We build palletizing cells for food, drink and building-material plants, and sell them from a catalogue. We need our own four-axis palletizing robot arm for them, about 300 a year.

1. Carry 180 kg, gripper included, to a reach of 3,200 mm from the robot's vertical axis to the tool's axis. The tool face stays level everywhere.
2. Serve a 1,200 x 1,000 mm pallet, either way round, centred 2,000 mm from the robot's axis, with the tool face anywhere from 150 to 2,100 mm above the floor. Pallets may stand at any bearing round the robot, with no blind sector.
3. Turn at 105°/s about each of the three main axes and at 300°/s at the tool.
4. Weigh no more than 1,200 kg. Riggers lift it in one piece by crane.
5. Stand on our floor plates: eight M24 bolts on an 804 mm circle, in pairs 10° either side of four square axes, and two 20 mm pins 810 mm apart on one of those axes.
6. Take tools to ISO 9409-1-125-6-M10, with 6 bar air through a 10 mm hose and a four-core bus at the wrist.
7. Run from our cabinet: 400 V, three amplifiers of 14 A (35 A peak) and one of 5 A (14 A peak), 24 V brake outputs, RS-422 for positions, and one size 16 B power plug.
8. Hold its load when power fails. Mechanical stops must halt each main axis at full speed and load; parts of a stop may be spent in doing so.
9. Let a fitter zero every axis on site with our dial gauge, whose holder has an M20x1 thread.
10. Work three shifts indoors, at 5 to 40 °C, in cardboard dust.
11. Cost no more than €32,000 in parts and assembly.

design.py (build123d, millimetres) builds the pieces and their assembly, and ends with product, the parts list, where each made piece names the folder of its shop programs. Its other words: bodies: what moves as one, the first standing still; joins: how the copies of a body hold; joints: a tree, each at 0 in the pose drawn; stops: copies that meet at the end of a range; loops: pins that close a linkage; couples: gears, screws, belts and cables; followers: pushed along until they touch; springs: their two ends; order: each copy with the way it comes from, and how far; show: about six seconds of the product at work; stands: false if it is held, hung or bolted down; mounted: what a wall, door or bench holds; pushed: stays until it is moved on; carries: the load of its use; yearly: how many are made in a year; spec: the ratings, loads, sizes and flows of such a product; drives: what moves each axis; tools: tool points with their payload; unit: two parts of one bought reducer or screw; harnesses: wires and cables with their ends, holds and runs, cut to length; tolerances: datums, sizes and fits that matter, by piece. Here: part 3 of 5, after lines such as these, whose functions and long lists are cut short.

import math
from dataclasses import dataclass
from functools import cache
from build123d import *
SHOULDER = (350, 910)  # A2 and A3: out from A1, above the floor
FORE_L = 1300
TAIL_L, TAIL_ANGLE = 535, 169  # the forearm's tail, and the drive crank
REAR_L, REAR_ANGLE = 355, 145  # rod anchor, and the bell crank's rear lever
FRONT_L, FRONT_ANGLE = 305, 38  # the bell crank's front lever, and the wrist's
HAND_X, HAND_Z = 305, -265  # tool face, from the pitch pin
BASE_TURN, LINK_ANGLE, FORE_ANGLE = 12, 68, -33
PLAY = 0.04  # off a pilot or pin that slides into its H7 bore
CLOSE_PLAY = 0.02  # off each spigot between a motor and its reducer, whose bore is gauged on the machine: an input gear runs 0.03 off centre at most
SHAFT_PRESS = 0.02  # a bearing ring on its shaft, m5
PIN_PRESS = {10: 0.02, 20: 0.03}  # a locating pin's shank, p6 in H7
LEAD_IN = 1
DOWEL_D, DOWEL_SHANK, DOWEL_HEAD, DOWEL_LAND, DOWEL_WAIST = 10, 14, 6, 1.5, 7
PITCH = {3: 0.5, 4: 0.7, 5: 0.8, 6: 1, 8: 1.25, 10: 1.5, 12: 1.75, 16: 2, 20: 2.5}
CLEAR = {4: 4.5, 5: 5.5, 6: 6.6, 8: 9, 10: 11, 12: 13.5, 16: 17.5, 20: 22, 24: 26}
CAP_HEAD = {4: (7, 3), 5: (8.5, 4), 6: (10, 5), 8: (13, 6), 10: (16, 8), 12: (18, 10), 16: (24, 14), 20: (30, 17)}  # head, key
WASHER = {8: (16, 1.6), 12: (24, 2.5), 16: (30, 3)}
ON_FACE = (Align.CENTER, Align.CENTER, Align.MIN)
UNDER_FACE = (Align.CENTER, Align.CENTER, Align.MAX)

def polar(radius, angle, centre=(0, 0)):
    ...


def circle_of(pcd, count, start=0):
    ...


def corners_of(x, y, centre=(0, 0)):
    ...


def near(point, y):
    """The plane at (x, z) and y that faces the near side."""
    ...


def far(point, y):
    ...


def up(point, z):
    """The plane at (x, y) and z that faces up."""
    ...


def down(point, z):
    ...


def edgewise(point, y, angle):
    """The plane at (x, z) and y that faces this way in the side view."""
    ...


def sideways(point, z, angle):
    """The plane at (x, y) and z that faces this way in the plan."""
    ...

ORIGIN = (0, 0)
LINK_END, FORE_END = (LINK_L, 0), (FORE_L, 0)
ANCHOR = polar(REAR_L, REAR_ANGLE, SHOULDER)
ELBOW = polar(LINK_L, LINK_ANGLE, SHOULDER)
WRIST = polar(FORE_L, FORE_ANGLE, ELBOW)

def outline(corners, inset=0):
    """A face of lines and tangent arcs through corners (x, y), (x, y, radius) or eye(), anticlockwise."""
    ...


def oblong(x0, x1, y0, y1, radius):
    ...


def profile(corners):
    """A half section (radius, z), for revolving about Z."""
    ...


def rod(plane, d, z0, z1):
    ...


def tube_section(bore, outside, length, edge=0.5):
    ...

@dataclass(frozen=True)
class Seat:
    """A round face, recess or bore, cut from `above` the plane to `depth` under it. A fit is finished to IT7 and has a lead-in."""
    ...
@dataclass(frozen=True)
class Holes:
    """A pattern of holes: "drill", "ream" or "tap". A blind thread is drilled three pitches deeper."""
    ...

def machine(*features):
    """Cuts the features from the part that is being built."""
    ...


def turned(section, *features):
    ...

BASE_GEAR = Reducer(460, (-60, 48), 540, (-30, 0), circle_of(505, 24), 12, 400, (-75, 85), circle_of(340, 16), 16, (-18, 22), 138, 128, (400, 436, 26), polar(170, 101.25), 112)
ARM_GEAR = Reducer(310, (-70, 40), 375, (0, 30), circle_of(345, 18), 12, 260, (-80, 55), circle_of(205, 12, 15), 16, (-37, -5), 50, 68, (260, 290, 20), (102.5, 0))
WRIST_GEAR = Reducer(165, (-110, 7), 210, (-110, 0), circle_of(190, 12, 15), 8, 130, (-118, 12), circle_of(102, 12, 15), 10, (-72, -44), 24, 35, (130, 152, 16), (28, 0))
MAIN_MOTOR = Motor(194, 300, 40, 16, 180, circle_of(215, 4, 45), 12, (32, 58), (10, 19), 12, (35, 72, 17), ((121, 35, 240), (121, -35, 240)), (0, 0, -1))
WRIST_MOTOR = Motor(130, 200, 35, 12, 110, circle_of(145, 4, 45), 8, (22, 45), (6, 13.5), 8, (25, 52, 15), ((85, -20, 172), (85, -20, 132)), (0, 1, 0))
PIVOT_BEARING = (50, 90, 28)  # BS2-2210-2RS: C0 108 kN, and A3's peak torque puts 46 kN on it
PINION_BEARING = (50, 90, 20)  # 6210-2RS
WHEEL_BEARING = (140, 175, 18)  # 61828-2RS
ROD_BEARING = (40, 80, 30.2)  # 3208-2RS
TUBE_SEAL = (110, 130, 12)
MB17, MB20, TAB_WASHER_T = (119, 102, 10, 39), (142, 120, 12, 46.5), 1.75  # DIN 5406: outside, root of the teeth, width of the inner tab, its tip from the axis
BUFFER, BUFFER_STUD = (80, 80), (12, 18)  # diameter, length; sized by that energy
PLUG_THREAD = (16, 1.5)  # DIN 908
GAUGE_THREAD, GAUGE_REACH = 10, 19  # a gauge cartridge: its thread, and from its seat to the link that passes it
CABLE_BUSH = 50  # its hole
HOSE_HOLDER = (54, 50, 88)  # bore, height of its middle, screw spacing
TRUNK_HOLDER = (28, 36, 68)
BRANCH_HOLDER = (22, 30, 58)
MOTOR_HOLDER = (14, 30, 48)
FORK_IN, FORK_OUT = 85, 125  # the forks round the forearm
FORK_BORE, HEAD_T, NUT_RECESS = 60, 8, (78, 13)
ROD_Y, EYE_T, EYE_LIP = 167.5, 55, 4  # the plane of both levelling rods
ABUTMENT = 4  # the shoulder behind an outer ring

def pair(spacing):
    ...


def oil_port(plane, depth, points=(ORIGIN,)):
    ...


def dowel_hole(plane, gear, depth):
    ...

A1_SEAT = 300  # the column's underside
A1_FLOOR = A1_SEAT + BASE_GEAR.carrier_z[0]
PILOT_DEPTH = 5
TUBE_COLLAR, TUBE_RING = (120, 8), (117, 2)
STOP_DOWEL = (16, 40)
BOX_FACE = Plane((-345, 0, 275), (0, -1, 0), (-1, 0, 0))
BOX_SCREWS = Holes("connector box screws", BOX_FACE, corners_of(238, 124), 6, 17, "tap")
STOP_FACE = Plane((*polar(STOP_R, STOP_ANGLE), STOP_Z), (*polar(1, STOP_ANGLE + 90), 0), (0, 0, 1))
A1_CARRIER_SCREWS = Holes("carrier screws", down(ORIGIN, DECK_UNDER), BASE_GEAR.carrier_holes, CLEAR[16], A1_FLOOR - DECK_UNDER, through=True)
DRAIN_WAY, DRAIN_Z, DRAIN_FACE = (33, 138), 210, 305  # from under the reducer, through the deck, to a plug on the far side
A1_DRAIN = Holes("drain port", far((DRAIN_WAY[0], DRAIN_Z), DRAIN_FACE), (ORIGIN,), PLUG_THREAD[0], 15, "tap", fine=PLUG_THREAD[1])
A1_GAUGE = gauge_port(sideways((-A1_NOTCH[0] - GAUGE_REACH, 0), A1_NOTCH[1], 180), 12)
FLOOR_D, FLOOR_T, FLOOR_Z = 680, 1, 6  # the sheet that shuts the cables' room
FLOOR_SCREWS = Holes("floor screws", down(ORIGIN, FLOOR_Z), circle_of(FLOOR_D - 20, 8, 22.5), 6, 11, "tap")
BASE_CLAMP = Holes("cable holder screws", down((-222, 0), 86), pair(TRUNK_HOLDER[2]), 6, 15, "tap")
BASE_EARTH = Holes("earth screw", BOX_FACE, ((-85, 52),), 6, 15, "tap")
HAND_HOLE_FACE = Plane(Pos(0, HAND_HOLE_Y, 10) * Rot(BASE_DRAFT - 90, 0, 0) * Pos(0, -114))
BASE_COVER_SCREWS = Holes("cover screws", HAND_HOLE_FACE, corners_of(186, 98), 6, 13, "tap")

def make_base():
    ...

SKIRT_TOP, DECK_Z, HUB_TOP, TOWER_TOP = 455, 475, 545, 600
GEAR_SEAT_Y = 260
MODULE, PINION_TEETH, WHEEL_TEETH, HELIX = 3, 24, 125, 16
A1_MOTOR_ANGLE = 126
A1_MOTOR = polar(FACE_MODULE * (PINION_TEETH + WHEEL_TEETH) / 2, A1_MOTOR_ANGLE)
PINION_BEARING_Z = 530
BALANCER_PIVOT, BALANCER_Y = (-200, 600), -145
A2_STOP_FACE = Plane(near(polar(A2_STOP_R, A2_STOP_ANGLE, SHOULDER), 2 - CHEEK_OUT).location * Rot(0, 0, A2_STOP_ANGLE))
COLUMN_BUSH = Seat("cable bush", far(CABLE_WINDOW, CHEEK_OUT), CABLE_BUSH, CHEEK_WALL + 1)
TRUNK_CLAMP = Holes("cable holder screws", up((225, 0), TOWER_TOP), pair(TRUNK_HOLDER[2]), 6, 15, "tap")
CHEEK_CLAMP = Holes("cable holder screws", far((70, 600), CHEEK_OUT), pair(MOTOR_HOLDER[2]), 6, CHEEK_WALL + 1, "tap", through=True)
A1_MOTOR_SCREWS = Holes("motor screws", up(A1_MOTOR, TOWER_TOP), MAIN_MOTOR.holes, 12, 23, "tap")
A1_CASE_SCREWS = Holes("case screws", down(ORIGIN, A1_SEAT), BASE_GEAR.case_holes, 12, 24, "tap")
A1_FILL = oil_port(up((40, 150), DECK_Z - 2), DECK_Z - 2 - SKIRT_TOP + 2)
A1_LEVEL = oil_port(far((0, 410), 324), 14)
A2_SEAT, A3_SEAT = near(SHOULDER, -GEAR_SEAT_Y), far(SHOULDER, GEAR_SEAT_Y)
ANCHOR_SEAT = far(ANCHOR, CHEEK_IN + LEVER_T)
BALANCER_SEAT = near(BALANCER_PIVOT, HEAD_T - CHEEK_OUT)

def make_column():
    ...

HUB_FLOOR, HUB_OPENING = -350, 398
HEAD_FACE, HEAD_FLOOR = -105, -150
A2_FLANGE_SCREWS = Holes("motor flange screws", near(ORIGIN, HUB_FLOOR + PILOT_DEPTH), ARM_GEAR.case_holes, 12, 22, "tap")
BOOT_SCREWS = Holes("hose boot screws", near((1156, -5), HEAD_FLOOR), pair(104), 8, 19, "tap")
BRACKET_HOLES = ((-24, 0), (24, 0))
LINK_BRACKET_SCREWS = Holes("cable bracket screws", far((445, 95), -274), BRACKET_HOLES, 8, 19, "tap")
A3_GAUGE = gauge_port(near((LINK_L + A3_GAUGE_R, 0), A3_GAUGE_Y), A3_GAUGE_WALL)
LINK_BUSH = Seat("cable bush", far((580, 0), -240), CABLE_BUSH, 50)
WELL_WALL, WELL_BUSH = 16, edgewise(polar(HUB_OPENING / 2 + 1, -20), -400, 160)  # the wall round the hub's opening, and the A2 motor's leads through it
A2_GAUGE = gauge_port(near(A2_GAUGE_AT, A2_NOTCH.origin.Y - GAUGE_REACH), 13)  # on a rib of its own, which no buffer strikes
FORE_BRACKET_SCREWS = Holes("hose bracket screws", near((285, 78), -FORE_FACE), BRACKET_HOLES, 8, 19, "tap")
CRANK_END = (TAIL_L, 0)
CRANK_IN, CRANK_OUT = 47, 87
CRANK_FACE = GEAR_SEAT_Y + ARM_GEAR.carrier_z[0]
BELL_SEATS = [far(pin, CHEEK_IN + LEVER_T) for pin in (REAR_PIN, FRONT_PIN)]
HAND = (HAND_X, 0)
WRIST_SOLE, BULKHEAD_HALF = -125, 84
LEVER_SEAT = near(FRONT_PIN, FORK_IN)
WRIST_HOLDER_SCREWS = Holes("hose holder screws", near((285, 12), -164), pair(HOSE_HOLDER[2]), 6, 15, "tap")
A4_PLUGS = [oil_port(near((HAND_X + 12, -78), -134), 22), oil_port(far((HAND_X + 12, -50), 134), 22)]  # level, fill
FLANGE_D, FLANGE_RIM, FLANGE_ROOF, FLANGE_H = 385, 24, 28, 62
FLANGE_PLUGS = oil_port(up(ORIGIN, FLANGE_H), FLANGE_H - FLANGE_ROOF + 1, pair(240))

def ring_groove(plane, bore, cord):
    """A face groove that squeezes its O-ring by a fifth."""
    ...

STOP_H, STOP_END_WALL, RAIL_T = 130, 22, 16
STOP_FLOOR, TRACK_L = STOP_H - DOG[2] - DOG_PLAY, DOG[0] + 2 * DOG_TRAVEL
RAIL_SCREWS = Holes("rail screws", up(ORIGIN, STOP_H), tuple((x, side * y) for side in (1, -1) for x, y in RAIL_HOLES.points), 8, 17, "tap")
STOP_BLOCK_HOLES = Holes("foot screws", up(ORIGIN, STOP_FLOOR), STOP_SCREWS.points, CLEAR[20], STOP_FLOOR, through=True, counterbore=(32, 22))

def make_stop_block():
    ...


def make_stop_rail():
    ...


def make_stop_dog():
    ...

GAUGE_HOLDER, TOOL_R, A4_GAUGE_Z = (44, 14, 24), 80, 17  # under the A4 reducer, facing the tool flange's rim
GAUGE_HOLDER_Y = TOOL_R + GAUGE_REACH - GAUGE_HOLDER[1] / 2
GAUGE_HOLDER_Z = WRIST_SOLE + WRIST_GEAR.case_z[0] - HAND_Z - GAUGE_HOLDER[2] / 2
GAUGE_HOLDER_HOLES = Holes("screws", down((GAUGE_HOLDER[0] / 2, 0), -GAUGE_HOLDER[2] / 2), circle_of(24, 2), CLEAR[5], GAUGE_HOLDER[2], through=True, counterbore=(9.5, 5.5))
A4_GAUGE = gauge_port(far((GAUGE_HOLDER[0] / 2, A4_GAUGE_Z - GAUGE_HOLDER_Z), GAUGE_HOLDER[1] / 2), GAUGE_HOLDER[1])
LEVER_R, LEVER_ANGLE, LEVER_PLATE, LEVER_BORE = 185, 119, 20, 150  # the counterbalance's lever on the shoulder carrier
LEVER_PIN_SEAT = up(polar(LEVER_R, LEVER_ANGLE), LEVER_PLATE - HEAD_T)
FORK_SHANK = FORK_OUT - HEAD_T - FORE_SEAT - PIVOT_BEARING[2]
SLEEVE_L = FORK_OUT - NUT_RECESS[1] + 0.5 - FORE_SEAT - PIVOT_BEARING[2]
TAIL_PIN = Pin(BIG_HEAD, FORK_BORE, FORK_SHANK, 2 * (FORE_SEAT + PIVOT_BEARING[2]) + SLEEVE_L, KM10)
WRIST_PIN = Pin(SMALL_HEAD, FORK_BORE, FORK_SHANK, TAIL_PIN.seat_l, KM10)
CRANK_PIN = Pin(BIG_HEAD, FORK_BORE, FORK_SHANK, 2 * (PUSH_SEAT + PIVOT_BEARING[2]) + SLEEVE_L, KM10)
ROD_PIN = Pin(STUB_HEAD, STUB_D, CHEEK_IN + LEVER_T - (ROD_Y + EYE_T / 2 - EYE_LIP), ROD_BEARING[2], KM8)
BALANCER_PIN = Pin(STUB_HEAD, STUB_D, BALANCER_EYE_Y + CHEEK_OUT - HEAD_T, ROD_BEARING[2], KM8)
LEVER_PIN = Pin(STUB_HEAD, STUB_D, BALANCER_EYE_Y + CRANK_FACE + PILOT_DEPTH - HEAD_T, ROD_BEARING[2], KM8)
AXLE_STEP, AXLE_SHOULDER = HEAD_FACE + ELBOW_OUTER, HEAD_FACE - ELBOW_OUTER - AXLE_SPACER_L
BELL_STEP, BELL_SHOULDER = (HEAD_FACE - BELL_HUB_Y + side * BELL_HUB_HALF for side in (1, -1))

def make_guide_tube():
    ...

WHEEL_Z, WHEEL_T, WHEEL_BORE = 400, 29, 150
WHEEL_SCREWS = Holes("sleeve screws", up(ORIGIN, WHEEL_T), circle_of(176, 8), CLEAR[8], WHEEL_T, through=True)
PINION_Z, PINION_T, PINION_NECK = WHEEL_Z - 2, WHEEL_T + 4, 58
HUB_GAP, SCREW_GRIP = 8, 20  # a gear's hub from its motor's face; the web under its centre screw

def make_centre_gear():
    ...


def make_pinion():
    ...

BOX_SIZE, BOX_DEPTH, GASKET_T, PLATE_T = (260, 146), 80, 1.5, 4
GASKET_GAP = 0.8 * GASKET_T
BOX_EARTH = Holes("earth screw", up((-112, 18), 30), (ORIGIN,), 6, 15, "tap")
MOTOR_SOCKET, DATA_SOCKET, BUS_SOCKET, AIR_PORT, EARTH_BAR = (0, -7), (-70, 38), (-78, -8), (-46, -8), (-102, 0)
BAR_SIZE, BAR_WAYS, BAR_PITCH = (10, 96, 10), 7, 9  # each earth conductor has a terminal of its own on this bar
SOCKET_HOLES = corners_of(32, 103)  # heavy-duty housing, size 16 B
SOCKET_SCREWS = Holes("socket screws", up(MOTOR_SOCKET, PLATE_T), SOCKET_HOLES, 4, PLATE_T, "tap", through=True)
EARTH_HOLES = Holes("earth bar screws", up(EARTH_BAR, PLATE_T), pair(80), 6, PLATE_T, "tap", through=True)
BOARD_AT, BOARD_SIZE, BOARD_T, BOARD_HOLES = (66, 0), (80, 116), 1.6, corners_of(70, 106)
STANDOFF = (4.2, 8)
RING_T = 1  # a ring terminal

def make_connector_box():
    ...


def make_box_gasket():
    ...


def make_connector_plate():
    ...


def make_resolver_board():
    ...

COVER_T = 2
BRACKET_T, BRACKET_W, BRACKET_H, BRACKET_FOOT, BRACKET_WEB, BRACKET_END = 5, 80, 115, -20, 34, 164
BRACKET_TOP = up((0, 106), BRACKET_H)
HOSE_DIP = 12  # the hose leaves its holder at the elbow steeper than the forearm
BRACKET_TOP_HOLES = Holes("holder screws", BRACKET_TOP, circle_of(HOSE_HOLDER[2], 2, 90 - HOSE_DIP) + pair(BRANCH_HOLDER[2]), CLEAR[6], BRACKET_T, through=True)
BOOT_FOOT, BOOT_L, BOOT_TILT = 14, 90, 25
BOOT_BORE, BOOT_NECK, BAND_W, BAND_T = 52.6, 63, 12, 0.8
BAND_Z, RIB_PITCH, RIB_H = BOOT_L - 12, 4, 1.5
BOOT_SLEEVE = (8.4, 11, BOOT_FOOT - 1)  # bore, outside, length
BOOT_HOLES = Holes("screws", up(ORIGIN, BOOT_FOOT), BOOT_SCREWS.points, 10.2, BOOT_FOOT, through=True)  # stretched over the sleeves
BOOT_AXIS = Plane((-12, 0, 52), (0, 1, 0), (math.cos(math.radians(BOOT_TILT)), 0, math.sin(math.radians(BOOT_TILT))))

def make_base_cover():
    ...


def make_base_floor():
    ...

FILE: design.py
def make_cable_bracket():
    t, web, top = BRACKET_T, BRACKET_WEB, BRACKET_H
    section = [(BRACKET_FOOT, 0), (web + t, 0, 2 * t), (web + t, top - t, t), (BRACKET_END, top - t), (BRACKET_END, top), (web, top, 2 * t), (web, t, t), (BRACKET_FOOT, t)]
    with BuildPart() as bracket:
        extrude(Plane.YZ * outline(section), BRACKET_W / 2, both=True)
        with Locations(*BRACKET_HOLES):
            Hole(CLEAR[8] / 2)
        machine(BRACKET_TOP_HOLES)
    return bracket.part


def boot_core(start=-30, end=BOOT_L):
    r = BOOT_BORE / 2
    ribs = [(r - rise, BAND_Z + k * RIB_PITCH + dz) for k in (-1, 0, 1) for rise, dz in ((0, -1.2), (RIB_H, -0.6), (RIB_H, 0.6), (0, 1.2))]
    return BOOT_AXIS * turned([(0, -400), (r, -400), *ribs, (r, 400), (0, 400)]) & rod(BOOT_AXIS, BOOT_NECK, start, end)


def hose_outlet_moulding():
    with BuildPart() as boot:
        with BuildSketch():
            RectangleRounded(32, 124, 10)
        extrude(amount=BOOT_FOOT)
        with BuildSketch(Plane.XY.offset(BOOT_FOOT)), Locations((4, 0)):
            RectangleRounded(24, 56, 6)
        extrude(amount=22)
        neck, low, high = BOOT_NECK / 2, BAND_Z - BAND_W / 2 - 1, BAND_Z + BAND_W / 2 + 1
        add(BOOT_AXIS * turned([(0, 0), (41, 0), (neck + 3, low), (neck, low), (neck, high), (neck + 1.5, high), (neck + 1.5, BOOT_L), (0, BOOT_L)]))
        add(boot_core(), mode=Mode.SUBTRACT)
    return boot.part


def make_hose_outlet():
    with BuildPart() as outlet:
        add(hose_outlet_moulding())
        machine(BOOT_HOLES)
    return outlet.part


# ================================================================ bought: fasteners, bearings, seals
def hex_socket(z, across, depth):
    with BuildSketch(Plane.XY.offset(z)) as key:
        RegularPolygon(across / 2, 6, major_radius=False)
    extrude(key.sketch, -depth, mode=Mode.SUBTRACT)


@cache
def make_cap_screw(d, length):
    head, key = CAP_HEAD[d]
    with BuildPart() as screw:
        revolve(profile([(0, -length), (d / 2 - 0.6, -length), (d / 2, 0.6 - length), (d / 2, 0), (head / 2, 0), (head / 2, 0.9 * d), (0.44 * head, d), (0, d)]), Axis.Z)
        hex_socket(d, key, 0.55 * d)
    return screw.part


@cache
def make_washer_screw(d, length):
    """A cap screw with a captive washer, which stands on z = 0."""
    washer_d, washer_t = WASHER[d]
    with BuildPart() as screw:
        Cylinder(washer_d / 2, washer_t, align=ON_FACE)
        with Locations((0, 0, washer_t)):
            add(make_cap_screw(d, length))
    return screw.part


@cache
def make_nylon_nut():
    with BuildPart() as nut:
        with BuildSketch():
            RegularPolygon(5, 6, major_radius=False)
        extrude(amount=5.2)
        with Locations((0, 0, 5.2)):
            Cone(4.7, 4, 1.8, align=ON_FACE)
        Hole(3)
    return nut.part


def make_outlet_band():
    r = BOOT_NECK / 2
    with BuildPart() as band:
        Cylinder(r + BAND_T, BAND_W)
        with Locations((0, r + 4)):
            Box(20, 9, BAND_W)
        add(rod(Plane((0, r + 4.5, 0), z_dir=(1, 0, 0)), 7, 0, 18))
        Cylinder(r, BAND_W, mode=Mode.SUBTRACT)
    return band.part


def make_outlet_sleeve():
    return turned(tube_section(*BOOT_SLEEVE, 0.2))


@cache
def make_sunk_screw(d, length):
    with BuildPart() as screw:
        revolve(profile([(0, -length), (0.4 * d, -length), (d / 2, 0.1 * d - length), (d / 2, -0.62 * d), (1.12 * d, 0), (0, 0)]), Axis.Z)
        hex_socket(0, d / 2 + 1, 0.43 * d)
    return screw.part


@cache
def make_button_screw():
    with BuildPart() as screw:
        revolve(profile([(0, -10), (2.4, -10), (3, -9.4), (3, 0), (5.25, 0), (5.25, 0.5), (4, 2.3, 4), (2.2, 3.3), (0, 3.3)]), Axis.Z)
        hex_socket(3.3, 4, 2)
    return screw.part


@cache
def make_dowel(d, length):
    r, edge = d / 2, d / 10
    return turned([(0, 0), (r - edge, 0), (r, edge), (r, length - edge), (r - edge, length), (0, length)])


def make_locating_pin(d, length):
    """Its lower half is pressed in, and its head slides into an H7 hole."""
    r, head = (d + PIN_PRESS[d]) / 2, (d - PLAY) / 2
    return turned([(0, 0), (r - LEAD_IN, 0), (r, LEAD_IN), (r, length / 2), (head, length / 2), (head, length - 2 * LEAD_IN), (head - LEAD_IN, length), (0, length)])


def make_diamond_pin():
    """Its round shank lies under z = 0, and the lands of its head face along y."""
    r, head, land = (DOWEL_D + PIN_PRESS[DOWEL_D]) / 2, (DOWEL_D - PLAY) / 2, DOWEL_LAND / 2
    with BuildPart() as pin:
        revolve(profile([(0, 0), (head, 0), (head, DOWEL_HEAD - LEAD_IN), (head - LEAD_IN, DOWEL_HEAD), (0, DOWEL_HEAD)]), Axis.Z)
        extrude(outline([(DOWEL_WAIST / 2, 0), (land, head), (-land, head), (-DOWEL_WAIST / 2, 0), (-land, -head), (land, -head)]), DOWEL_HEAD, dir=(0, 0, 1), mode=Mode.INTERSECT)
        revolve(profile([(0, -DOWEL_SHANK), (r - LEAD_IN, -DOWEL_SHANK), (r, LEAD_IN - DOWEL_SHANK), (r, 0), (0, 0)]), Axis.Z)
    return pin.part


def make_board_screw():
    return turned([(0, -6), (1.5, -6), (1.5, 0), (2.8, 0), (2.8, 1.1), (1.6, 2.4), (0, 2.4)])


def make_standoff():
    return turned([(1.5, 0), (STANDOFF[0] / 2, 0), (STANDOFF[0] / 2, STANDOFF[1]), (1.5, STANDOFF[1])])


@cache
def make_locknut(d, outside, width):
    with BuildPart() as nut:
        revolve(profile([(d / 2, 0), (0.43 * outside, 0), (outside / 2, 2.5), (outside / 2, width), (d / 2, width)]), Axis.Z)
        with PolarLocations(outside / 2, 4):
            Box(5, 6, 3 * width, mode=Mode.SUBTRACT)
    return nut.part


def make_tab_washer(size, nut):
    """Its inner tab lies in the axle's keyway, and one tooth is bent into a slot of the nut."""
    (outside, root, tab_w, tab_r), t = size, TAB_WASHER_T
    bore, flat = nut[0] / 2 + 0.1, root / 2 - 3
    with BuildPart() as washer:
        revolve(profile([(bore, 0), (flat, 0), (outside / 2, 3.5), (outside / 2, 3.5 + t), (flat, t), (bore, t)]), Axis.Z)
        with PolarLocations(outside / 2, 18, 10):
            Box(outside - root, tab_w + 2, 20, mode=Mode.SUBTRACT)
        with Locations((tab_r, 0, 0)):
            Box(6, tab_w, t, align=(Align.MIN, Align.CENTER, Align.MIN))
        with Locations((nut[1] / 2 - 2.3, 0, t)):
            Box(12, tab_w + 2, 10, align=(Align.MIN, Align.CENTER, Align.CENTER), mode=Mode.SUBTRACT)
            Box(t, 5.6, 9, align=(Align.MIN, Align.CENTER, Align.MIN))
    return washer.part


def rolling_section(bore, outside, width, more=0):
    """The section of a bearing's row of balls or rollers, which is drawn as one ring."""
    r, half = (bore + outside) / 4, (outside - bore) * 0.14 + more
    return oblong(r - half, r + half, 0.2 * width - more, 0.8 * width + more, 0.8 * min(half, 0.3 * width))


@cache
def make_inner_ring(bore, outside, width):
    with BuildPart() as ring:
        revolve(profile(tube_section(bore, bore + 0.32 * (outside - bore), width, 0.8)), Axis.Z)
        revolve(profile(rolling_section(bore, outside, width)), Axis.Z)
    return ring.part


@cache
def make_outer_ring(bore, outside, width):
    with BuildPart() as ring:
        revolve(profile(tube_section(outside - 0.28 * (outside - bore), outside, width, 0.8)), Axis.Z)
        revolve(profile(oblong(bore / 2 + 0.16 * (outside - bore) + 0.03, outside / 2 - 1, 1, width - 1, 0)), Axis.Z)  # seals
        revolve(profile(rolling_section(bore, outside, width, 0.03)), Axis.Z, mode=Mode.SUBTRACT)
    return ring.part


@cache
def make_shaft_seal(bore, outside, width):
    a, b, lip = bore / 2, outside / 2, bore / 2 - 0.4  # the lip is drawn free
    return turned([(a + 1, 0), (b, 0), (b, width), (b - 2, width), (b - 2, 2), (a + 3, 2), (a + 3, width - 2), (lip, width - 3), (lip, width - 4)])


@cache
def make_o_ring(bore, cord):
    with BuildPart() as ring:
        Torus((bore + cord) / 2, cord / 2)
    return ring.part


def make_oil_plug():
    r = PLUG_THREAD[0] / 2
    with BuildPart() as plug:
        revolve(profile([(0, -12), (r, -12), (r, 0), (10.5, 0), (10.5, 3), (0, 3)]), Axis.Z)
        hex_socket(3, 8, 7.5)
    return plug.part


GAUGE_END, GAUGE_TOP, GAUGE_BORE, GAUGE_STROKE = -10, 20, 4, 5.7
GAUGE_NOSE = (20, 1, 7)  # M20x1 and its length: the holder of a DIN 878 dial gauge screws on here, in place of the cap
NOSE_R, NOSE_END = GAUGE_NOSE[0] / 2, GAUGE_TOP - GAUGE_NOSE[2]
GAUGE_SECTION = [
    (0, GAUGE_END), (4, GAUGE_END), (5, GAUGE_END + 1), (5, -3), (3.8, -3), (3.8, 0), (NOSE_R, 0),
    (NOSE_R, NOSE_END - 2), (NOSE_R - 0.8, NOSE_END - 2), (NOSE_R - 0.8, NOSE_END), (NOSE_R, NOSE_END), (NOSE_R, GAUGE_TOP - 1), (NOSE_R - 1, GAUGE_TOP), (0, GAUGE_TOP),
]
GAUGE_STUD = {"male": True, "d": GAUGE_THREAD, "pitch": PITCH[GAUGE_THREAD], "from": [0, 0, GAUGE_END], "to": [0, 0, -3]}
GAUGE_MOUNT = {"male": True, "d": GAUGE_NOSE[0], "pitch": GAUGE_NOSE[1], "from": [0, 0, GAUGE_TOP], "to": [0, 0, NOSE_END]}
# The spring holds the 4 g pin back with 0.15 N, and with 0.45 N at the notch's floor; the gauge's plunger presses with 0.7 N or more.
GAUGE_SPRING, SPRING_Z = {"wire": 0.3, "outer": 5, "active_coils": 13, "free_length": 17, "fitted_length": 14}, 3
SPRING_TOP = SPRING_Z + GAUGE_SPRING["fitted_length"]
GAUGE_CUTS = [
    Holes("pin guide", up(ORIGIN, GAUGE_TOP), (ORIGIN,), GAUGE_BORE, GAUGE_TOP - GAUGE_END, "ream", through=True),
    Seat("spring bore", up(ORIGIN, GAUGE_TOP), 6, GAUGE_TOP - SPRING_Z),
    Seat("bore for the pin's head", up(ORIGIN, GAUGE_TOP), 8, 10),
    Holes("pin spanner holes", up(ORIGIN, GAUGE_TOP), pair(13.5), 3, 4),
]
E_CLIP = (3.2, 7, 0.6)  # DIN 6799: groove, outside, thickness

PROBE_R, PROBE_TIP, PROBE_GROOVE = (GAUGE_BORE - PLAY) / 2, 3 - GAUGE_REACH, (GAUGE_END - 0.7, GAUGE_END)
PROBE_SECTION = [
    (0, PROBE_TIP), (PROBE_R - 1.2, PROBE_TIP), (PROBE_R, PROBE_TIP + 1.2),
    (PROBE_R, PROBE_GROOVE[0]), *[(E_CLIP[0] / 2, z) for z in PROBE_GROOVE], (PROBE_R, PROBE_GROOVE[1]),
    (PROBE_R, SPRING_TOP), (3.8, SPRING_TOP), (3.8, GAUGE_TOP), (0, GAUGE_TOP),
]


def make_gauge_cartridge():
    return turned(GAUGE_SECTION, *GAUGE_CUTS)


def make_gauge_pin():
    return turned(PROBE_SECTION)


def make_gauge_cap():
    r, top = NOSE_R + 2, GAUGE_NOSE[2]
    return turned([(NOSE_R, 1), (r, 1), (r, top + 3, 1.5), (0, top + 3), (0, top + 1), (5, top + 1), (5, top), (NOSE_R, top)])


def make_gauge_spring():
    r = GAUGE_SPRING["outer"] / 2
    return turned(oblong(r - GAUGE_SPRING["wire"], r, 0, GAUGE_SPRING["fitted_length"], 0))


@cache
def make_circlip(bore, outside, thickness, gap):
    with BuildPart() as clip:
        with BuildSketch():
            Circle(outside / 2)
            Circle(bore / 2, mode=Mode.SUBTRACT)
            Rectangle(outside, gap, align=(Align.MIN, Align.CENTER), mode=Mode.SUBTRACT)
        extrude(amount=thickness)
    return clip.part


def make_buffer():
    r, length, stud_r, stud_l = BUFFER[0] / 2, BUFFER[1], BUFFER_STUD[0] / 2, BUFFER_STUD[1]
    return turned([(0, -stud_l), (stud_r, -stud_l), (stud_r, 0), (r, 0), (r, length, 7), (0, length)])


@cache
def make_nipple(d, length, across, cap_d, height):
    """A screw-in fitting: its stud, a hexagon, and a rounded head."""
    with BuildPart() as nipple:
        with BuildSketch():
            RegularPolygon(across / 2, 6, major_radius=False)
        extrude(amount=0.3 * height)
        neck, cap = 0.36 * cap_d, cap_d / 2
        revolve(profile([(0, -length), (d / 2, -length), (d / 2, 0), (neck, 0), (neck, height / 2), (cap, 0.6 * height), (cap, height, 0.3 * min(cap_d, height)), (0, height)]), Axis.Z)
    return nipple.part


def make_cable_bush(bore):
    r, a = CABLE_BUSH / 2 + 0.3, bore / 2
    return turned([(a, -22, 4), (r - 2, -22), (r, -17), (r, 0), (r + 6, 0), (r + 6, 5, 2), (a, 5, 4)])


HOLDER_FOOT = 8


@cache
def make_holder(bore, height, spacing):
    """A hinged conduit or cable holder, drawn shut. Its bore runs along x."""
    with BuildPart() as holder:
        with BuildSketch(Plane.YZ):
            Rectangle(spacing + 18, HOLDER_FOOT, align=(Align.CENTER, Align.MIN))
            Rectangle(bore * 0.8, height, align=(Align.CENTER, Align.MIN))
            with Locations((0, height)):
                Circle(bore / 2 + 8)
                Circle(bore / 2, mode=Mode.SUBTRACT)
        extrude(amount=13, both=True)
        with Locations(*pair(spacing)):
            Hole(CLEAR[6] / 2)
    return holder.part


# ================================================================ bought: reducers; their teeth and lobes aren't drawn
PLANET_Z, PLANET_T, SEAL_W = 8, 16, 10
CARRIER_RING = {BASE_GEAR: (300, 3), ARM_GEAR: (236, 3)}  # on A1 it lies between the drain and the carrier's screws
CASE_RING = {BASE_GEAR: (470, 3), WRIST_GEAR: (170, 2)}
WRIST_CASE_GRIP = 45
A4_DRAIN = oil_port(sideways(polar(104, 120), -94, 120), 29)  # just over the output seal
GAUGE_HOLDER_SCREWS = Holes("gauge holder screws", down((0, GAUGE_HOLDER_Y), WRIST_GEAR.case_z[0]), GAUGE_HOLDER_HOLES.points, 5, 9, "tap")
WHEEL_BEARING_Z = (A1_SEAT + BASE_GEAR.carrier_z[1] - WHEEL_BEARING[2], SKIRT_TOP)  # in the carrier, in the column


def carrier_threads(gear):
    faces = [down(ORIGIN, gear.carrier_z[0])] + [up(ORIGIN, gear.carrier_z[1])] * (gear is ARM_GEAR)
    return [Holes("carrier threads", face, gear.carrier_holes, gear.carrier_screw, 30, "tap", through=True) for face in faces]


@cache
def make_reducer_case(gear):
    (z0, z1), (disc0, disc1) = gear.case_z, gear.disc_z
    with BuildPart() as case:
        add([rod(Plane.XY, gear.case_d - CLOSE_PLAY, z0, z1), rod(Plane.XY, gear.flange_d, *gear.flange_z)])
        add([rod(Plane.XY, gear.carrier_d + 8, z0, z1), rod(Plane.XY, gear.bearing[1], z0, disc0), rod(Plane.XY, gear.bearing[1], disc1, z1)], mode=Mode.SUBTRACT)
        with Locations((0, 0, disc0 + 1)), PolarLocations(gear.carrier_d / 2 + 4, 40):
            Cylinder(3, disc1 - disc0 - 2, align=ON_FACE)  # ring pins
        low, high = gear.flange_z
        sunk = (14, high - low - WRIST_CASE_GRIP) if gear is WRIST_GEAR else ()
        machine(Holes("case holes", down(ORIGIN, low), gear.case_holes, CLEAR[gear.case_screw], high - low, counterbore=sunk))
        if gear in CASE_RING:
            machine(ring_groove(Plane.XY, *CASE_RING[gear]))
        if gear is WRIST_GEAR:
            machine(Seat("plug face", A4_DRAIN.plane, 24, above=2), A4_DRAIN, GAUGE_HOLDER_SCREWS)
    return case.part


@cache
def make_reducer_carrier(gear):
    (z0, z1), (disc0, disc1) = gear.carrier_z, gear.disc_z
    with BuildPart() as carrier:
        add([rod(Plane.XY, gear.carrier_d - CLOSE_PLAY, z0, disc0), rod(Plane.XY, gear.carrier_d - CLOSE_PLAY, disc1, z1)])
        with Locations((0, 0, disc0 - 10)), PolarLocations(gear.crank_r, 3):
            Cylinder(0.05 * gear.carrier_d, disc1 - disc0 + 20, align=ON_FACE, mode=Mode.SUBTRACT)
        add(rod(Plane.XY, 4 * gear.crank_r - gear.input_d + 4, disc1 + PLANET_Z - 1, disc1 + PLANET_Z + PLANET_T + 1), mode=Mode.SUBTRACT)
        add(rod(Plane.XY, gear.input_d + 3, disc1, z1), mode=Mode.SUBTRACT)
        with Locations((0, 0, disc0)), PolarLocations(1.1 * gear.crank_r, 3, 60):
            Cylinder(0.09 * gear.carrier_d, z1 - disc0, align=ON_FACE)  # posts
        machine(*carrier_threads(gear), *[dowel_hole(face.plane, gear, DOWEL_SHANK) for face in carrier_threads(gear)])
        if gear.bore:
            add([rod(Plane.XY, gear.bore, z0, z1), rod(up(DRAIN_WAY, 0), 10, z0, disc0), rod(Plane.XY, WHEEL_BEARING[1], z1 - WHEEL_BEARING[2], z1)], mode=Mode.SUBTRACT)
            add(rod(Plane.XY, WHEEL_BEARING[1] - 2 * ABUTMENT, disc1, z1), mode=Mode.SUBTRACT)
        if gear is ARM_GEAR:
            machine(Holes("crankshaft bores", up(ORIGIN, z1), circle_of(2 * gear.crank_r, 3), 0.13 * gear.carrier_d, z1 - disc1 - PLANET_Z))
        if gear in CARRIER_RING:
            machine(ring_groove(carrier_threads(gear)[-1].plane, *CARRIER_RING[gear]))
    return carrier.part


ECCENTRIC = 1.5


@cache
def make_cycloid_discs(gear):
    """Both discs on their three crankshafts, with the planet gears."""
    disc0, disc1 = gear.disc_z
    thick = (disc1 - disc0) / 2 - 2
    with BuildPart() as discs:
        for way, z in ((1, disc0 + 1), (-1, disc1 - 1 - thick)):
            with BuildSketch(up((way * ECCENTRIC, 0), z)):
                Circle(gear.carrier_d / 2 + 0.8 - ECCENTRIC)
                Circle(gear.input_d / 2 + 3, mode=Mode.SUBTRACT)
                with PolarLocations(1.1 * gear.crank_r, 3, 60):
                    Circle(0.09 * gear.carrier_d + ECCENTRIC + 1, mode=Mode.SUBTRACT)
            extrude(amount=thick)
        with Locations((0, 0, disc0 - 10)), PolarLocations(gear.crank_r, 3):
            Cylinder(0.05 * gear.carrier_d, disc1 - disc0 + 10 + PLANET_Z, align=ON_FACE)
        with Locations((0, 0, disc1 + PLANET_Z)), PolarLocations(gear.crank_r, 3):
            Cylinder(gear.crank_r - gear.input_d / 2 - 0.2, PLANET_T, align=ON_FACE)
    return discs.part


def make_input_gear(gear, motor, motor_z):
    """The reducer's input gear, keyed to the motor's shaft and drawn onto it by a centre screw."""
    foot, shaft_end, top = gear.disc_z[1] + PLANET_Z, motor_z - motor.shaft[1], motor_z - HUB_GAP
    with BuildPart() as input_gear:
        add([rod(Plane.XY, gear.input_d, foot, top), rod(Plane.XY, motor.shaft[0] + 16, shaft_end - SCREW_GRIP, top)])
        bores = [(motor.shaft[0], shaft_end, top), (CLEAR[motor.shaft_screw], foot, top), (CAP_HEAD[motor.shaft_screw][0] + 2, foot, shaft_end - SCREW_GRIP)]
        add([rod(Plane.XY, *bore) for bore in bores], mode=Mode.SUBTRACT)
        with Locations((0, 0, shaft_end)):
            Box(motor.key[1] + 0.3, motor.key[0], top - shaft_end, align=(Align.MIN, Align.CENTER, Align.MIN), mode=Mode.SUBTRACT)
    return input_gear.part


SLEEVE_THREADS = Holes("gear screws", up(ORIGIN, WHEEL_Z - A1_SEAT), WHEEL_SCREWS.points, 8, 14, "tap", through=True)


def make_input_sleeve():
    """The A1 reducer's input gear: its teeth, the lower bearing's seat, the flange and pilot for the centre gear, the upper bearing's seat."""
    foot, seat, r, pilot, journal = BASE_GEAR.disc_z[1] + PLANET_Z, WHEEL_Z - A1_SEAT, BASE_GEAR.input_d / 2, (WHEEL_BORE - PLAY) / 2, (WHEEL_BEARING[0] + SHAFT_PRESS) / 2
    (lower, upper), width = (z - A1_SEAT for z in WHEEL_BEARING_Z), WHEEL_BEARING[2]
    under = [(59, foot), (r, foot), (r, lower - 2), (journal, lower - 1), (journal, lower + width), (pilot, lower + width), (pilot, seat - 14), (100, seat - 14)]
    over = [(100, seat), (pilot, seat), (pilot, upper), (journal, upper), (journal, upper + width), (journal - 1, upper + width + 1), (59, upper + width + 1)]
    return turned(under + over, SLEEVE_THREADS)


# ================================================================ bought: servo motors
MOTOR_RING = {MAIN_MOTOR: (184, 2), WRIST_MOTOR: (116, 2)}


def motor_bearing_z(motor):
    return (0, motor.length - motor.bearing[2] - 3)


@cache
def make_motor_housing(motor):
    f, length = motor.frame, motor.length
    notch = motor.holes[0][0] - CAP_HEAD[motor.screw][0] / 2 - 5
    with BuildPart() as housing:
        with BuildSketch():
            RectangleRounded(f, f, f / 16)
            with Locations(*motor.holes):
                Circle(CLEAR[motor.screw] / 2, mode=Mode.SUBTRACT)
        extrude(amount=motor.flange)
        for z0, z1, less in ((motor.flange, 0.15 * length, 0), (0.15 * length, 0.6 * length, 6), (0.6 * length, length, 0)):
            with BuildSketch(Plane.XY.offset(z0)):
                Rectangle(f - less, f - less)
                with Locations(*corners_of(2 * notch + f, 2 * notch + f)):
                    RectangleRounded(f, f, 12, mode=Mode.SUBTRACT)
            extrude(amount=z1 - z0)
        revolve(profile([(0, length), (0.35 * f, length), (0.33 * f, length + motor.cap, 6), (0, length + motor.cap)]), Axis.Z)
        for mouth in motor.sockets:
            socket = Plane(mouth, (1, 0, 0), motor.plug_way)
            with Locations(socket.offset(-32)), Locations((-6, 0, 0)):
                Box(40, 28, 28)
            add(rod(socket, 23, -18, 0))
        front, rear = motor_bearing_z(motor)
        bore, outside, width = motor.bearing
        add(rod(Plane.XY, motor.pilot - CLOSE_PLAY, -4, 0))
        rooms = [(0.82 * f, front + width, rear), (outside, front, rear + width), (bore + 1, -4, length), (0.5 * f, length, length + motor.cap - 5)]
        add([rod(Plane.XY, *room) for room in rooms], mode=Mode.SUBTRACT)
        machine(ring_groove(down(ORIGIN, 0), *MOTOR_RING[motor]))
    return housing.part


def shaft_thread(motor):
    return Holes("centre thread", down(ORIGIN, -motor.shaft[1]), (ORIGIN,), motor.shaft_screw, 2.5 * motor.shaft_screw, "tap", through=True)


@cache
def make_motor_rotor(motor):
    f, length = motor.frame, motor.length
    with BuildPart() as rotor:
        add([rod(Plane.XY, motor.shaft[0], -motor.shaft[1], 0), rod(Plane.XY, motor.bearing[0], -2, length + 22)])
        add(rod(Plane.XY, 0.48 * f, 0.18 * length, 0.56 * length))  # magnets
        add(rod(Plane.XY, 0.6 * f, 0.72 * length, 0.75 * length))  # brake disc
        with Locations((0, 0, -HUB_GAP - 2)):
            Box(motor.key[1], motor.key[0], motor.shaft[1] - 18, align=(Align.MIN, Align.CENTER, Align.MAX))
        machine(shaft_thread(motor))
    return rotor.part


@cache
def make_motor_stator(motor):
    return turned(oblong(0.24 * motor.frame + 0.8, 0.41 * motor.frame, 0.12 * motor.length, 0.62 * motor.length, 6))


@cache
def make_motor_brake(motor):
    f, length = motor.frame, motor.length
    with BuildPart() as brake:
        revolve(profile(oblong(0.15 * f, 0.41 * f, 0.68 * length, 0.88 * length, 0)), Axis.Z)
        add(rod(Plane.XY, 0.6 * f + 4, 0.72 * length - 0.3, 0.75 * length + 0.3), mode=Mode.SUBTRACT)  # released
    return brake.part


@cache
def make_resolver(motor):
    return turned(oblong(motor.bearing[0] / 2 + 0.5, 0.25 * motor.frame, motor.length, motor.length + 20, 0))


# ================================================================ bought: counterbalance
CYLINDER_BORE, PISTON_ROD, CYLINDER_HEAD, ACCUMULATOR_R = 50, 32, (325, 375), 88
BORE_ENDS = (66, 345)  # with the forward buffer squeezed to half, the piston is still 7 mm from the head
GALLERY_X = BORE_ENDS[1] - 4
EYE_CLIP = (71, 83.5, 2.5)  # DIN 472, for an 80 mm bore
ALONG_X = Plane.YZ


def cylinder_eye():
    """The bearing lies between a lip on the near side and a circlip."""
    half, r, groove = ROD_BEARING[2] / 2, ROD_BEARING[1] / 2, EYE_CLIP[1] / 2
    bore = [(r, half + 7), (r, half + 2.65), (groove, half + 2.65), (groove, half), (r, half), (r, -half), (36, -half), (36, -half - 3)]
    return far(ORIGIN, 0) * Solid.revolve(profile([(52, -half - 3), (52, half + 7), *bore]), 360, Axis.Z)


ACCUMULATOR_PORTS = Holes("accumulator ports", edgewise((CYLINDER_HEAD[0], 0), 0, 180), pair(2 * ACCUMULATOR_R), 18, 16, "tap", through=True, fine=1.5)
COUPLING_PORTS = Holes("fill and bleed ports", edgewise((CYLINDER_HEAD[1], 0), 0, 0), ACCUMULATOR_PORTS.points, 10, 12, "tap", through=True, fine=1)
GAUGE_PORT, BURST_PORT = (Holes("side port", far((GALLERY_X, z), 28), (ORIGIN,), 10, 12, "tap", through=True, fine=1) for z in (70, -70))


def make_cylinder_barrel():
    back, front = CYLINDER_HEAD
    with BuildPart() as barrel:
        add([cylinder_eye(), rod(ALONG_X, 28, 44, 60), rod(ALONG_X, 64, 56, front)])
        with BuildSketch(ALONG_X.offset(back)):
            RectangleRounded(56, 2 * ACCUMULATOR_R + 44, 8)
        extrude(amount=front - back)
        add([rod(ALONG_X, CYLINDER_BORE, *BORE_ENDS), rod(ALONG_X, PISTON_ROD + 0.06, back, front), rod(up((GALLERY_X, 0), 0), 7, -ACCUMULATOR_R, ACCUMULATOR_R)], mode=Mode.SUBTRACT)
        add([rod(Plane(place), 4, -depth, 0) for ports, depth in ((COUPLING_PORTS, 36), (GAUGE_PORT, 28), (BURST_PORT, 28)) for place in ports.places()], mode=Mode.SUBTRACT)
        machine(ACCUMULATOR_PORTS, COUPLING_PORTS, GAUGE_PORT, BURST_PORT)
    return barrel.part


PISTON = (-376, -346)


def make_piston_rod():
    with BuildPart() as piston_rod:
        add([cylinder_eye(), rod(ALONG_X, 28, -60, -44), rod(ALONG_X, PISTON_ROD, PISTON[1], -56), rod(ALONG_X, CYLINDER_BORE - 0.06, *PISTON)])
    return piston_rod.part


def make_accumulator():
    shell = [(4, -8), (9, -8), (9, 0), (18, 0), (18, 14), (48, 22, 36), (48, 136, 40), (10, 138), (10, 150), (0, 150)]
    return turned([*shell, (0, 132), (43, 131, 36), (43, 26, 32), (4, 18)])


def make_pressure_gauge():
    return turned([(0, -9), (5, -9), (5, 0), (8, 0), (8, 4), (25, 4), (25, 22, 2), (0, 22)])


# ================================================================ bought: sockets and fittings
SOCKET_H, INSERT_DEPTH, PANEL_DEPTH, PANEL_NUT_T, FITTING_H, AIR_BORE = 27, 16, 16, 5, 24, 7


def make_motor_socket():
    with BuildPart() as socket:
        with BuildSketch():
            RectangleRounded(43, 113, 4)
            with Locations(*SOCKET_HOLES):
                Circle(CLEAR[4] / 2, mode=Mode.SUBTRACT)
        extrude(amount=4)
        with BuildSketch():
            RectangleRounded(43, 93, 4)
        extrude(amount=SOCKET_H)
        Box(34, 78, INSERT_DEPTH, align=UNDER_FACE)
    return socket.part


def make_motor_plug():
    with BuildPart() as hood:
        extrude(Plane.YZ * outline([(-30, 0), (62, 0), (56, 46, 12), (0, 66, 8), (-30, 50, 6)]), 21.5, both=True)
        add(rod(Plane((0, 0, 44), (1, 0, 0), (0, -0.7, 0.7)), 36, 0, 50))
    return hood.part


@cache
def make_panel_socket(d, height, bore=0):
    r = d / 2
    return turned([(bore / 2, -PANEL_DEPTH), (r, -PANEL_DEPTH), (r, 0), (r + 4, 0), (r + 4, 4), (r + 1, 4), (r + 1, height), (r - 2, height), (r - 2, 6), (bore / 2, 6)])


@cache
def make_panel_nut(d):
    with BuildPart() as nut:
        with BuildSketch():
            RegularPolygon(d / 2 + 2, 6, major_radius=False)
            Circle(d / 2, mode=Mode.SUBTRACT)
        extrude(amount=PANEL_NUT_T)
    return nut.part


def make_earth_bar():
    """The conductors go in from the top, and are clamped from the side."""
    width, _, height = BAR_SIZE
    with BuildPart() as bar:
        Box(*BAR_SIZE, align=ON_FACE)
        with Locations(*EARTH_HOLES.points):
            Hole(CLEAR[6] / 2)
        with Locations((0, 0, height)), GridLocations(0, BAR_PITCH, 1, BAR_WAYS):
            Hole(2.6, height - 2)
        with Locations(Plane((-width / 2, 0, height / 2), (0, 0, 1), (-1, 0, 0))), GridLocations(0, BAR_PITCH, 1, BAR_WAYS):
            Cylinder(3.5, 4, align=ON_FACE)
    return bar.part


def make_wrist_fitting(bore=0):
    return turned([(bore / 2, -10), (6, -10), (6, 0), (10, 0), (10, 8), (8, 8), (8, FITTING_H), (bore / 2, FITTING_H)])


# ================================================================ places, in the pose as drawn
def posed(pin, angle=0, y=0):
    return Pos(pin[0], y, pin[1]) * Rot(0, -angle, 0)


def on(place, holes, lift=0):
    """Where the screws of a hole pattern stand, `lift` above it."""
    return [place * hole for hole in holes.places(lift)]


def above(places, *heights):
    return [place * Pos(0, 0, z) for place in places for z in heights]


def in_groove(place, ring):
    """An O-ring on the floor of its groove; the groove's face lies at the place."""
    return place * Pos(0, 0, -0.3 * ring[1])


FLIP = Rot(180, 0, 0)
CRANK_ANGLE = FORE_ANGLE + TAIL_ANGLE
CRANK_TIP, TAIL_TIP = polar(TAIL_L, CRANK_ANGLE, SHOULDER), polar(TAIL_L, CRANK_ANGLE, ELBOW)
BELL_REAR, BELL_FRONT, WRIST_TOP = polar(REAR_L, REAR_ANGLE, ELBOW), polar(FRONT_L, FRONT_ANGLE, ELBOW), polar(FRONT_L, FRONT_ANGLE, WRIST)
LEVER_TIP = polar(LEVER_R, LINK_ANGLE + LEVER_ANGLE, SHOULDER)
BALANCER_L = math.dist(LEVER_TIP, BALANCER_PIVOT)
BALANCER_ANGLE = math.degrees(math.atan2(LEVER_TIP[1] - BALANCER_PIVOT[1], LEVER_TIP[0] - BALANCER_PIVOT[0]))

AT_BASE, AT_COLUMN = Rot(0, 0, BASE_TURN), Pos(0, 0, 0)
AT_LINK, AT_CRANK, AT_PUSH = posed(SHOULDER, LINK_ANGLE), posed(SHOULDER, CRANK_ANGLE), posed(CRANK_TIP, LINK_ANGLE)
AT_FORE, AT_BELL, AT_WRIST = posed(ELBOW, FORE_ANGLE), posed(ELBOW), posed(WRIST)
AT_LEVEL, AT_UPPER = posed(ANCHOR, LINK_ANGLE, ROD_Y), posed(BELL_FRONT, FORE_ANGLE, ROD_Y)
AT_EYES = [AT_UPPER, AT_UPPER * Pos(FORE_L, 0, 0) * Rot(0, 0, 180)]
AT_BARREL, AT_PISTON = posed(BALANCER_PIVOT, BALANCER_ANGLE, BALANCER_Y), posed(LEVER_TIP, BALANCER_ANGLE, BALANCER_Y)
AT_LEVER = AT_LINK * near(ORIGIN, LEVER_PLATE - CRANK_FACE - PILOT_DEPTH).location
AT_STOP, AT_BUFFER_BLOCK = AT_BASE * STOP_FACE.location, A2_STOP_FACE.location
AT_BOX, AT_BASE_COVER = AT_BASE * BOX_FACE.location, AT_BASE * HAND_HOLE_FACE.location
AT_FRAME, AT_PLATE = above([AT_BOX], GASKET_GAP, BOX_DEPTH + 2 * GASKET_GAP)
AT_PANEL = AT_PLATE * Pos(0, 0, PLATE_T)
AT_EARTH_BAR = AT_PLATE * Pos(EARTH_BAR) * FLIP
AT_STANDOFFS = [AT_PANEL * Pos(BOARD_AT) * Pos(hole) * Rot(0, 180, 0) for hole in BOARD_HOLES]
AT_BOARD = AT_PANEL * Pos(*BOARD_AT, -STANDOFF[1]) * Rot(0, 180, 0)

AT_A1, AT_A4 = Pos(0, 0, A1_SEAT), AT_WRIST * Pos(HAND_X, 0, WRIST_SOLE)
AT_CASES = [A2_SEAT.location, A3_SEAT.location]
AT_CARRIERS = [AT_LINK * near(ORIGIN, -GEAR_SEAT_Y).location, AT_CRANK * far(ORIGIN, GEAR_SEAT_Y).location]
AT_FLANGES = [AT_LINK * A2_FLANGE_SCREWS.plane.location * Rot(0, 0, -120), A3_SEAT.location * Pos(0, 0, ARM_GEAR.flange_z[1])]  # one plug is lowest: on A2, with the link arm at 120 degrees
AT_MOTORS = [A1_MOTOR_SCREWS.plane.location * Rot(0, 0, 90), AT_FLANGES[0] * Pos(0, 0, FLANGE_H), AT_FLANGES[1] * Pos(0, 0, FLANGE_H) * Rot(0, 0, 90)]
MESH_TURN = A1_MOTOR_ANGLE + 180 + 180 / PINION_TEETH
AT_ROTORS = [A1_MOTOR_SCREWS.plane.location * Rot(0, 0, MESH_TURN), *AT_MOTORS[1:]]
AT_WHEEL = Pos(0, 0, WHEEL_Z) * Rot(0, 0, A1_MOTOR_ANGLE)
AT_A4_MOTOR = AT_WRIST * Pos(HAND) * Rot(0, 0, -90)
AT_TOOL = AT_WRIST * Pos(HAND_X, 0, HAND_Z)
A2_MOTOR_Z, A3_MOTOR_Z = FLANGE_H - HUB_FLOOR - PILOT_DEPTH - GEAR_SEAT_Y, FLANGE_H + ARM_GEAR.flange_z[1]

AT_ELBOW = far(ELBOW, 0).location
AT_AXLE = AT_LINK * near(LINK_END, HEAD_FACE).location
AT_FORK_PINS = [AT_CRANK * near(CRANK_END, HEAD_T - CRANK_OUT).location, AT_PUSH * near(LINK_END, HEAD_T - FORK_OUT).location, AT_WRIST * near(ORIGIN, HEAD_T - FORK_OUT).location]
AT_FORK_NUTS = [place * Pos(0, 0, pin.shoulder) for place, pin in zip(AT_FORK_PINS, (CRANK_PIN, TAIL_PIN, WRIST_PIN))]
AT_FORK_BEARINGS = [place for pin, nut in zip(AT_FORK_PINS, AT_FORK_NUTS) for place in (pin * Pos(0, 0, -FORK_SHANK - PIVOT_BEARING[2]), nut * Pos(0, 0, SLEEVE_L))]
AT_FORK_SPACERS = above(AT_FORK_NUTS, SLEEVE_L + PIVOT_BEARING[2])
AT_PINION_BEARING = Pos(*A1_MOTOR, PINION_BEARING_Z)
AT_TAB_WASHER, AT_BELL_WASHER = (AT_AXLE * Pos(0, 0, shoulder) * FLIP for shoulder in (AXLE_SHOULDER, BELL_SHOULDER))
AT_STUBS = [ANCHOR_SEAT.location, *[AT_BELL * seat.location for seat in BELL_SEATS], AT_WRIST * LEVER_SEAT.location, BALANCER_SEAT.location, AT_LEVER * LEVER_PIN_SEAT.location]
AT_ROD_BEARINGS = [place * Pos(0, 0, pin.shoulder) for place, pin in zip(AT_STUBS, [ROD_PIN] * 4 + [BALANCER_PIN, LEVER_PIN])]
AT_CAPS = [place * near(pin, -EYE_T / 2).location for place, pin in ((AT_LEVEL, ORIGIN), (AT_LEVEL, LINK_END), (AT_EYES[0], ORIGIN), (AT_EYES[1], ORIGIN))]

AT_BRACKETS = [AT_LINK * LINK_BRACKET_SCREWS.plane.location, AT_FORE * FORE_BRACKET_SCREWS.plane.location]
AT_BOOT = AT_LINK * BOOT_SCREWS.plane.location
AT_OUTLET = AT_BOOT * BOOT_AXIS.location
AT_TRUNK_HOLDERS = [AT_BASE * BASE_CLAMP.plane.location, TRUNK_CLAMP.plane.location]
AT_MOTOR_HOLDER, AT_BRANCH_HOLDER = CHEEK_CLAMP.plane.location, AT_BRACKETS[0] * BRACKET_TOP.location
AT_HOSE_HOLDERS = [AT_BRACKETS[1] * BRACKET_TOP.location * Rot(0, 0, -HOSE_DIP), AT_WRIST * WRIST_HOLDER_SCREWS.plane.location]
HOLDERS = [*zip(AT_TRUNK_HOLDERS, [TRUNK_HOLDER] * 2), (AT_MOTOR_HOLDER, MOTOR_HOLDER), (AT_BRANCH_HOLDER, BRANCH_HOLDER), *zip(AT_HOSE_HOLDERS, [HOSE_HOLDER] * 2)]
AT_OIL_PLUGS = [
    *on(AT_BASE, A1_DRAIN), *on(AT_COLUMN, A1_FILL), *on(AT_FLANGES[0], FLANGE_PLUGS), *on(AT_FLANGES[1], FLANGE_PLUGS),
    *[AT_WRIST * port.plane.location for port in A4_PLUGS], *on(AT_A4, A4_DRAIN), *on(AT_COLUMN, A1_LEVEL),
]
AT_BUSHES = [COLUMN_BUSH.plane.location, AT_LINK * LINK_BUSH.plane.location, AT_LINK * WELL_BUSH.location]
AT_DOG, AT_GAUGE_HOLDER = AT_STOP * Pos(0, 0, STOP_FLOOR), AT_TOOL * Pos(-GAUGE_HOLDER[0] / 2, GAUGE_HOLDER_Y, GAUGE_HOLDER_Z)
AT_DOWELS = [
    place * carrier_threads(gear)[face].plane.location * Pos(gear.dowel) * Rot(0, 0, math.degrees(math.atan2(gear.dowel[1], gear.dowel[0])))
    for place, gear, face in ((AT_BASE * AT_A1, BASE_GEAR, 0), (AT_CARRIERS[0], ARM_GEAR, 1), (AT_CARRIERS[1], ARM_GEAR, 0), (AT_A4, WRIST_GEAR, 0), (AT_CARRIERS[0], ARM_GEAR, 0))
]
AT_GAUGES = [*on(AT_BASE, A1_GAUGE), *on(AT_LINK, A2_GAUGE), *on(AT_LINK, A3_GAUGE), *on(AT_GAUGE_HOLDER, A4_GAUGE)]


def main_bearings(places, gear):
    return above(places, gear.disc_z[0] - gear.bearing[2], gear.disc_z[1])


def each(places, piece):
    return [place * piece for place in places]


if __name__ == "__main__":
    assembly = Compound(children=[
        AT_BASE * make_base(),  # Base-1
        Pos(0, 0, A1_FLOOR - TUBE_COLLAR[1]) * make_guide_tube(),  # Guide tube-1
        Pos(0, 0, A1_FLOOR - TUBE_COLLAR[1] / 2) * make_o_ring(*TUBE_RING),  # Tube O-ring-1
        AT_BASE_COVER * make_base_cover(),  # Base cover-1
        *each(on(AT_BASE, BASE_COVER_SCREWS, COVER_T), make_cap_screw(6, 12)),  # Base cover screw
        AT_BASE * FLOOR_SCREWS.plane.location * make_base_floor(),  # Base floor-1
        *each(on(AT_BASE, FLOOR_SCREWS, FLOOR_T), make_button_screw()),  # Floor screw
        *each(on(AT_BASE, BASE_EARTH, RING_T), make_cap_screw(6, 12)),  # Base earth screw
        AT_STOP * make_stop_block(),  # Stop block-1

        *each(on(AT_STOP, STOP_BLOCK_HOLES, -STOP_BLOCK_HOLES.counterbore[1]), make_cap_screw(20, 110)),  # Stop block screw
        AT_STOP * Pos(0, 0, -STOP_DOWEL[1] / 2) * make_dowel(*STOP_DOWEL),  # Stop dowel-1
        AT_DOG * make_stop_dog(),  # Stop dog-1
        *each([AT_STOP * Pos(0, 0, STOP_H) * Rot(0, 0, turn) for turn in (0, 180)], make_stop_rail()),  # Stop rail
        *each(on(AT_STOP, RAIL_SCREWS, RAIL_T), make_sunk_screw(8, 30)),  # Stop rail screw
        *each(above([AT_BOX], 0, BOX_DEPTH + GASKET_GAP), make_box_gasket()),  # Box gasket
        AT_FRAME * make_connector_box(),  # Connector box-1
        *each(on(AT_FRAME, BOX_EARTH, RING_T), make_cap_screw(6, 12)),  # Box earth screw
        AT_PLATE * make_connector_plate(),  # Connector plate-1
        *each([AT_PANEL * Pos(hole) for hole in BOX_SCREWS.points], make_cap_screw(6, 100)),  # Box screw
        *each(AT_STANDOFFS, make_standoff()),  # Standoff
        AT_BOARD * make_resolver_board(),  # Resolver board-1
        *each(above(AT_STANDOFFS, STANDOFF[1] + BOARD_T), make_board_screw()),  # Board screw
        AT_PANEL * Pos(MOTOR_SOCKET) * make_motor_socket(),  # Motor socket-1
        *each(on(AT_PLATE, SOCKET_SCREWS, 4), make_cap_screw(4, 8)),  # Socket screw
        AT_PANEL * Pos(*MOTOR_SOCKET, SOCKET_H) * make_motor_plug(),  # Motor plug-1
        AT_PANEL * Pos(DATA_SOCKET) * make_panel_socket(20, 24),  # Data socket-1
        AT_PANEL * Pos(BUS_SOCKET) * make_panel_socket(16, 14),  # Bus socket-1
        AT_PANEL * Pos(AIR_PORT) * make_panel_socket(16, 22, AIR_BORE),  # Air union-1
        AT_PLATE * Pos(DATA_SOCKET) * FLIP * make_panel_nut(20),  # Data socket nut-1
        *each([AT_PLATE * Pos(port) * FLIP for port in (BUS_SOCKET, AIR_PORT)], make_panel_nut(16)),  # Panel nut
        AT_EARTH_BAR * make_earth_bar(),  # Earth bar-1
        AT_EARTH_BAR * Pos(*EARTH_HOLES.points[0], BAR_SIZE[2]) * make_cap_screw(6, 25),  # Earth screw-1
        AT_EARTH_BAR * Pos(*EARTH_HOLES.points[1], BAR_SIZE[2]) * make_cap_screw(6, 16),  # Earth bar screw-1
        on(AT_PLATE, EARTH_HOLES)[1] * make_nylon_nut(),  # Earth nut-1

        AT_A1 * make_reducer_case(BASE_GEAR),  # A1 case-1
        AT_BASE * AT_A1 * make_reducer_carrier(BASE_GEAR),  # A1 carrier-1
        AT_BASE * AT_A1 * make_cycloid_discs(BASE_GEAR),  # A1 discs-1
        *each(main_bearings([AT_A1], BASE_GEAR), make_inner_ring(*BASE_GEAR.bearing)),  # A1 bearing inner
        *each(main_bearings([AT_A1], BASE_GEAR), make_outer_ring(*BASE_GEAR.bearing)),  # A1 bearing outer
        *each(above([AT_A1], BASE_GEAR.case_z[0]), make_shaft_seal(*BASE_GEAR.bearing[:2], SEAL_W)),  # A1 seal
        AT_A1 * Rot(0, 0, A1_MOTOR_ANGLE) * make_input_sleeve(),  # A1 input sleeve-1
        *each(above([AT_COLUMN], *WHEEL_BEARING_Z), make_inner_ring(*WHEEL_BEARING)),  # Gear bearing inner
        *each(above([AT_COLUMN], *WHEEL_BEARING_Z), make_outer_ring(*WHEEL_BEARING)),  # Gear bearing outer
        in_groove(Pos(0, 0, A1_FLOOR) * FLIP, CARRIER_RING[BASE_GEAR]) * make_o_ring(*CARRIER_RING[BASE_GEAR]),  # A1 carrier O-ring-1
        in_groove(AT_A1, CASE_RING[BASE_GEAR]) * make_o_ring(*CASE_RING[BASE_GEAR]),  # A1 case O-ring-1
        *each(on(AT_BASE, A1_CARRIER_SCREWS), make_cap_screw(16, 50)),  # A1 carrier screw
        *each(on(AT_COLUMN, A1_CASE_SCREWS, -BASE_GEAR.flange_z[0]), make_cap_screw(12, 50)),  # A1 case screw
        AT_WHEEL * make_centre_gear(),  # Centre gear-1
        *each(on(AT_WHEEL, WHEEL_SCREWS), make_cap_screw(8, 40)),  # Centre gear screw
        AT_ROTORS[0] * Pos(0, 0, PINION_Z - TOWER_TOP) * make_pinion(),  # Pinion-1
        AT_PINION_BEARING * make_inner_ring(*PINION_BEARING),  # Pinion bearing inner-1
        AT_PINION_BEARING * make_outer_ring(*PINION_BEARING),  # Pinion bearing outer-1

        AT_COLUMN * make_column(),  # Column-1
        Pos(0, 0, HUB_TOP) * FLIP * make_shaft_seal(*TUBE_SEAL),  # Tube seal-1
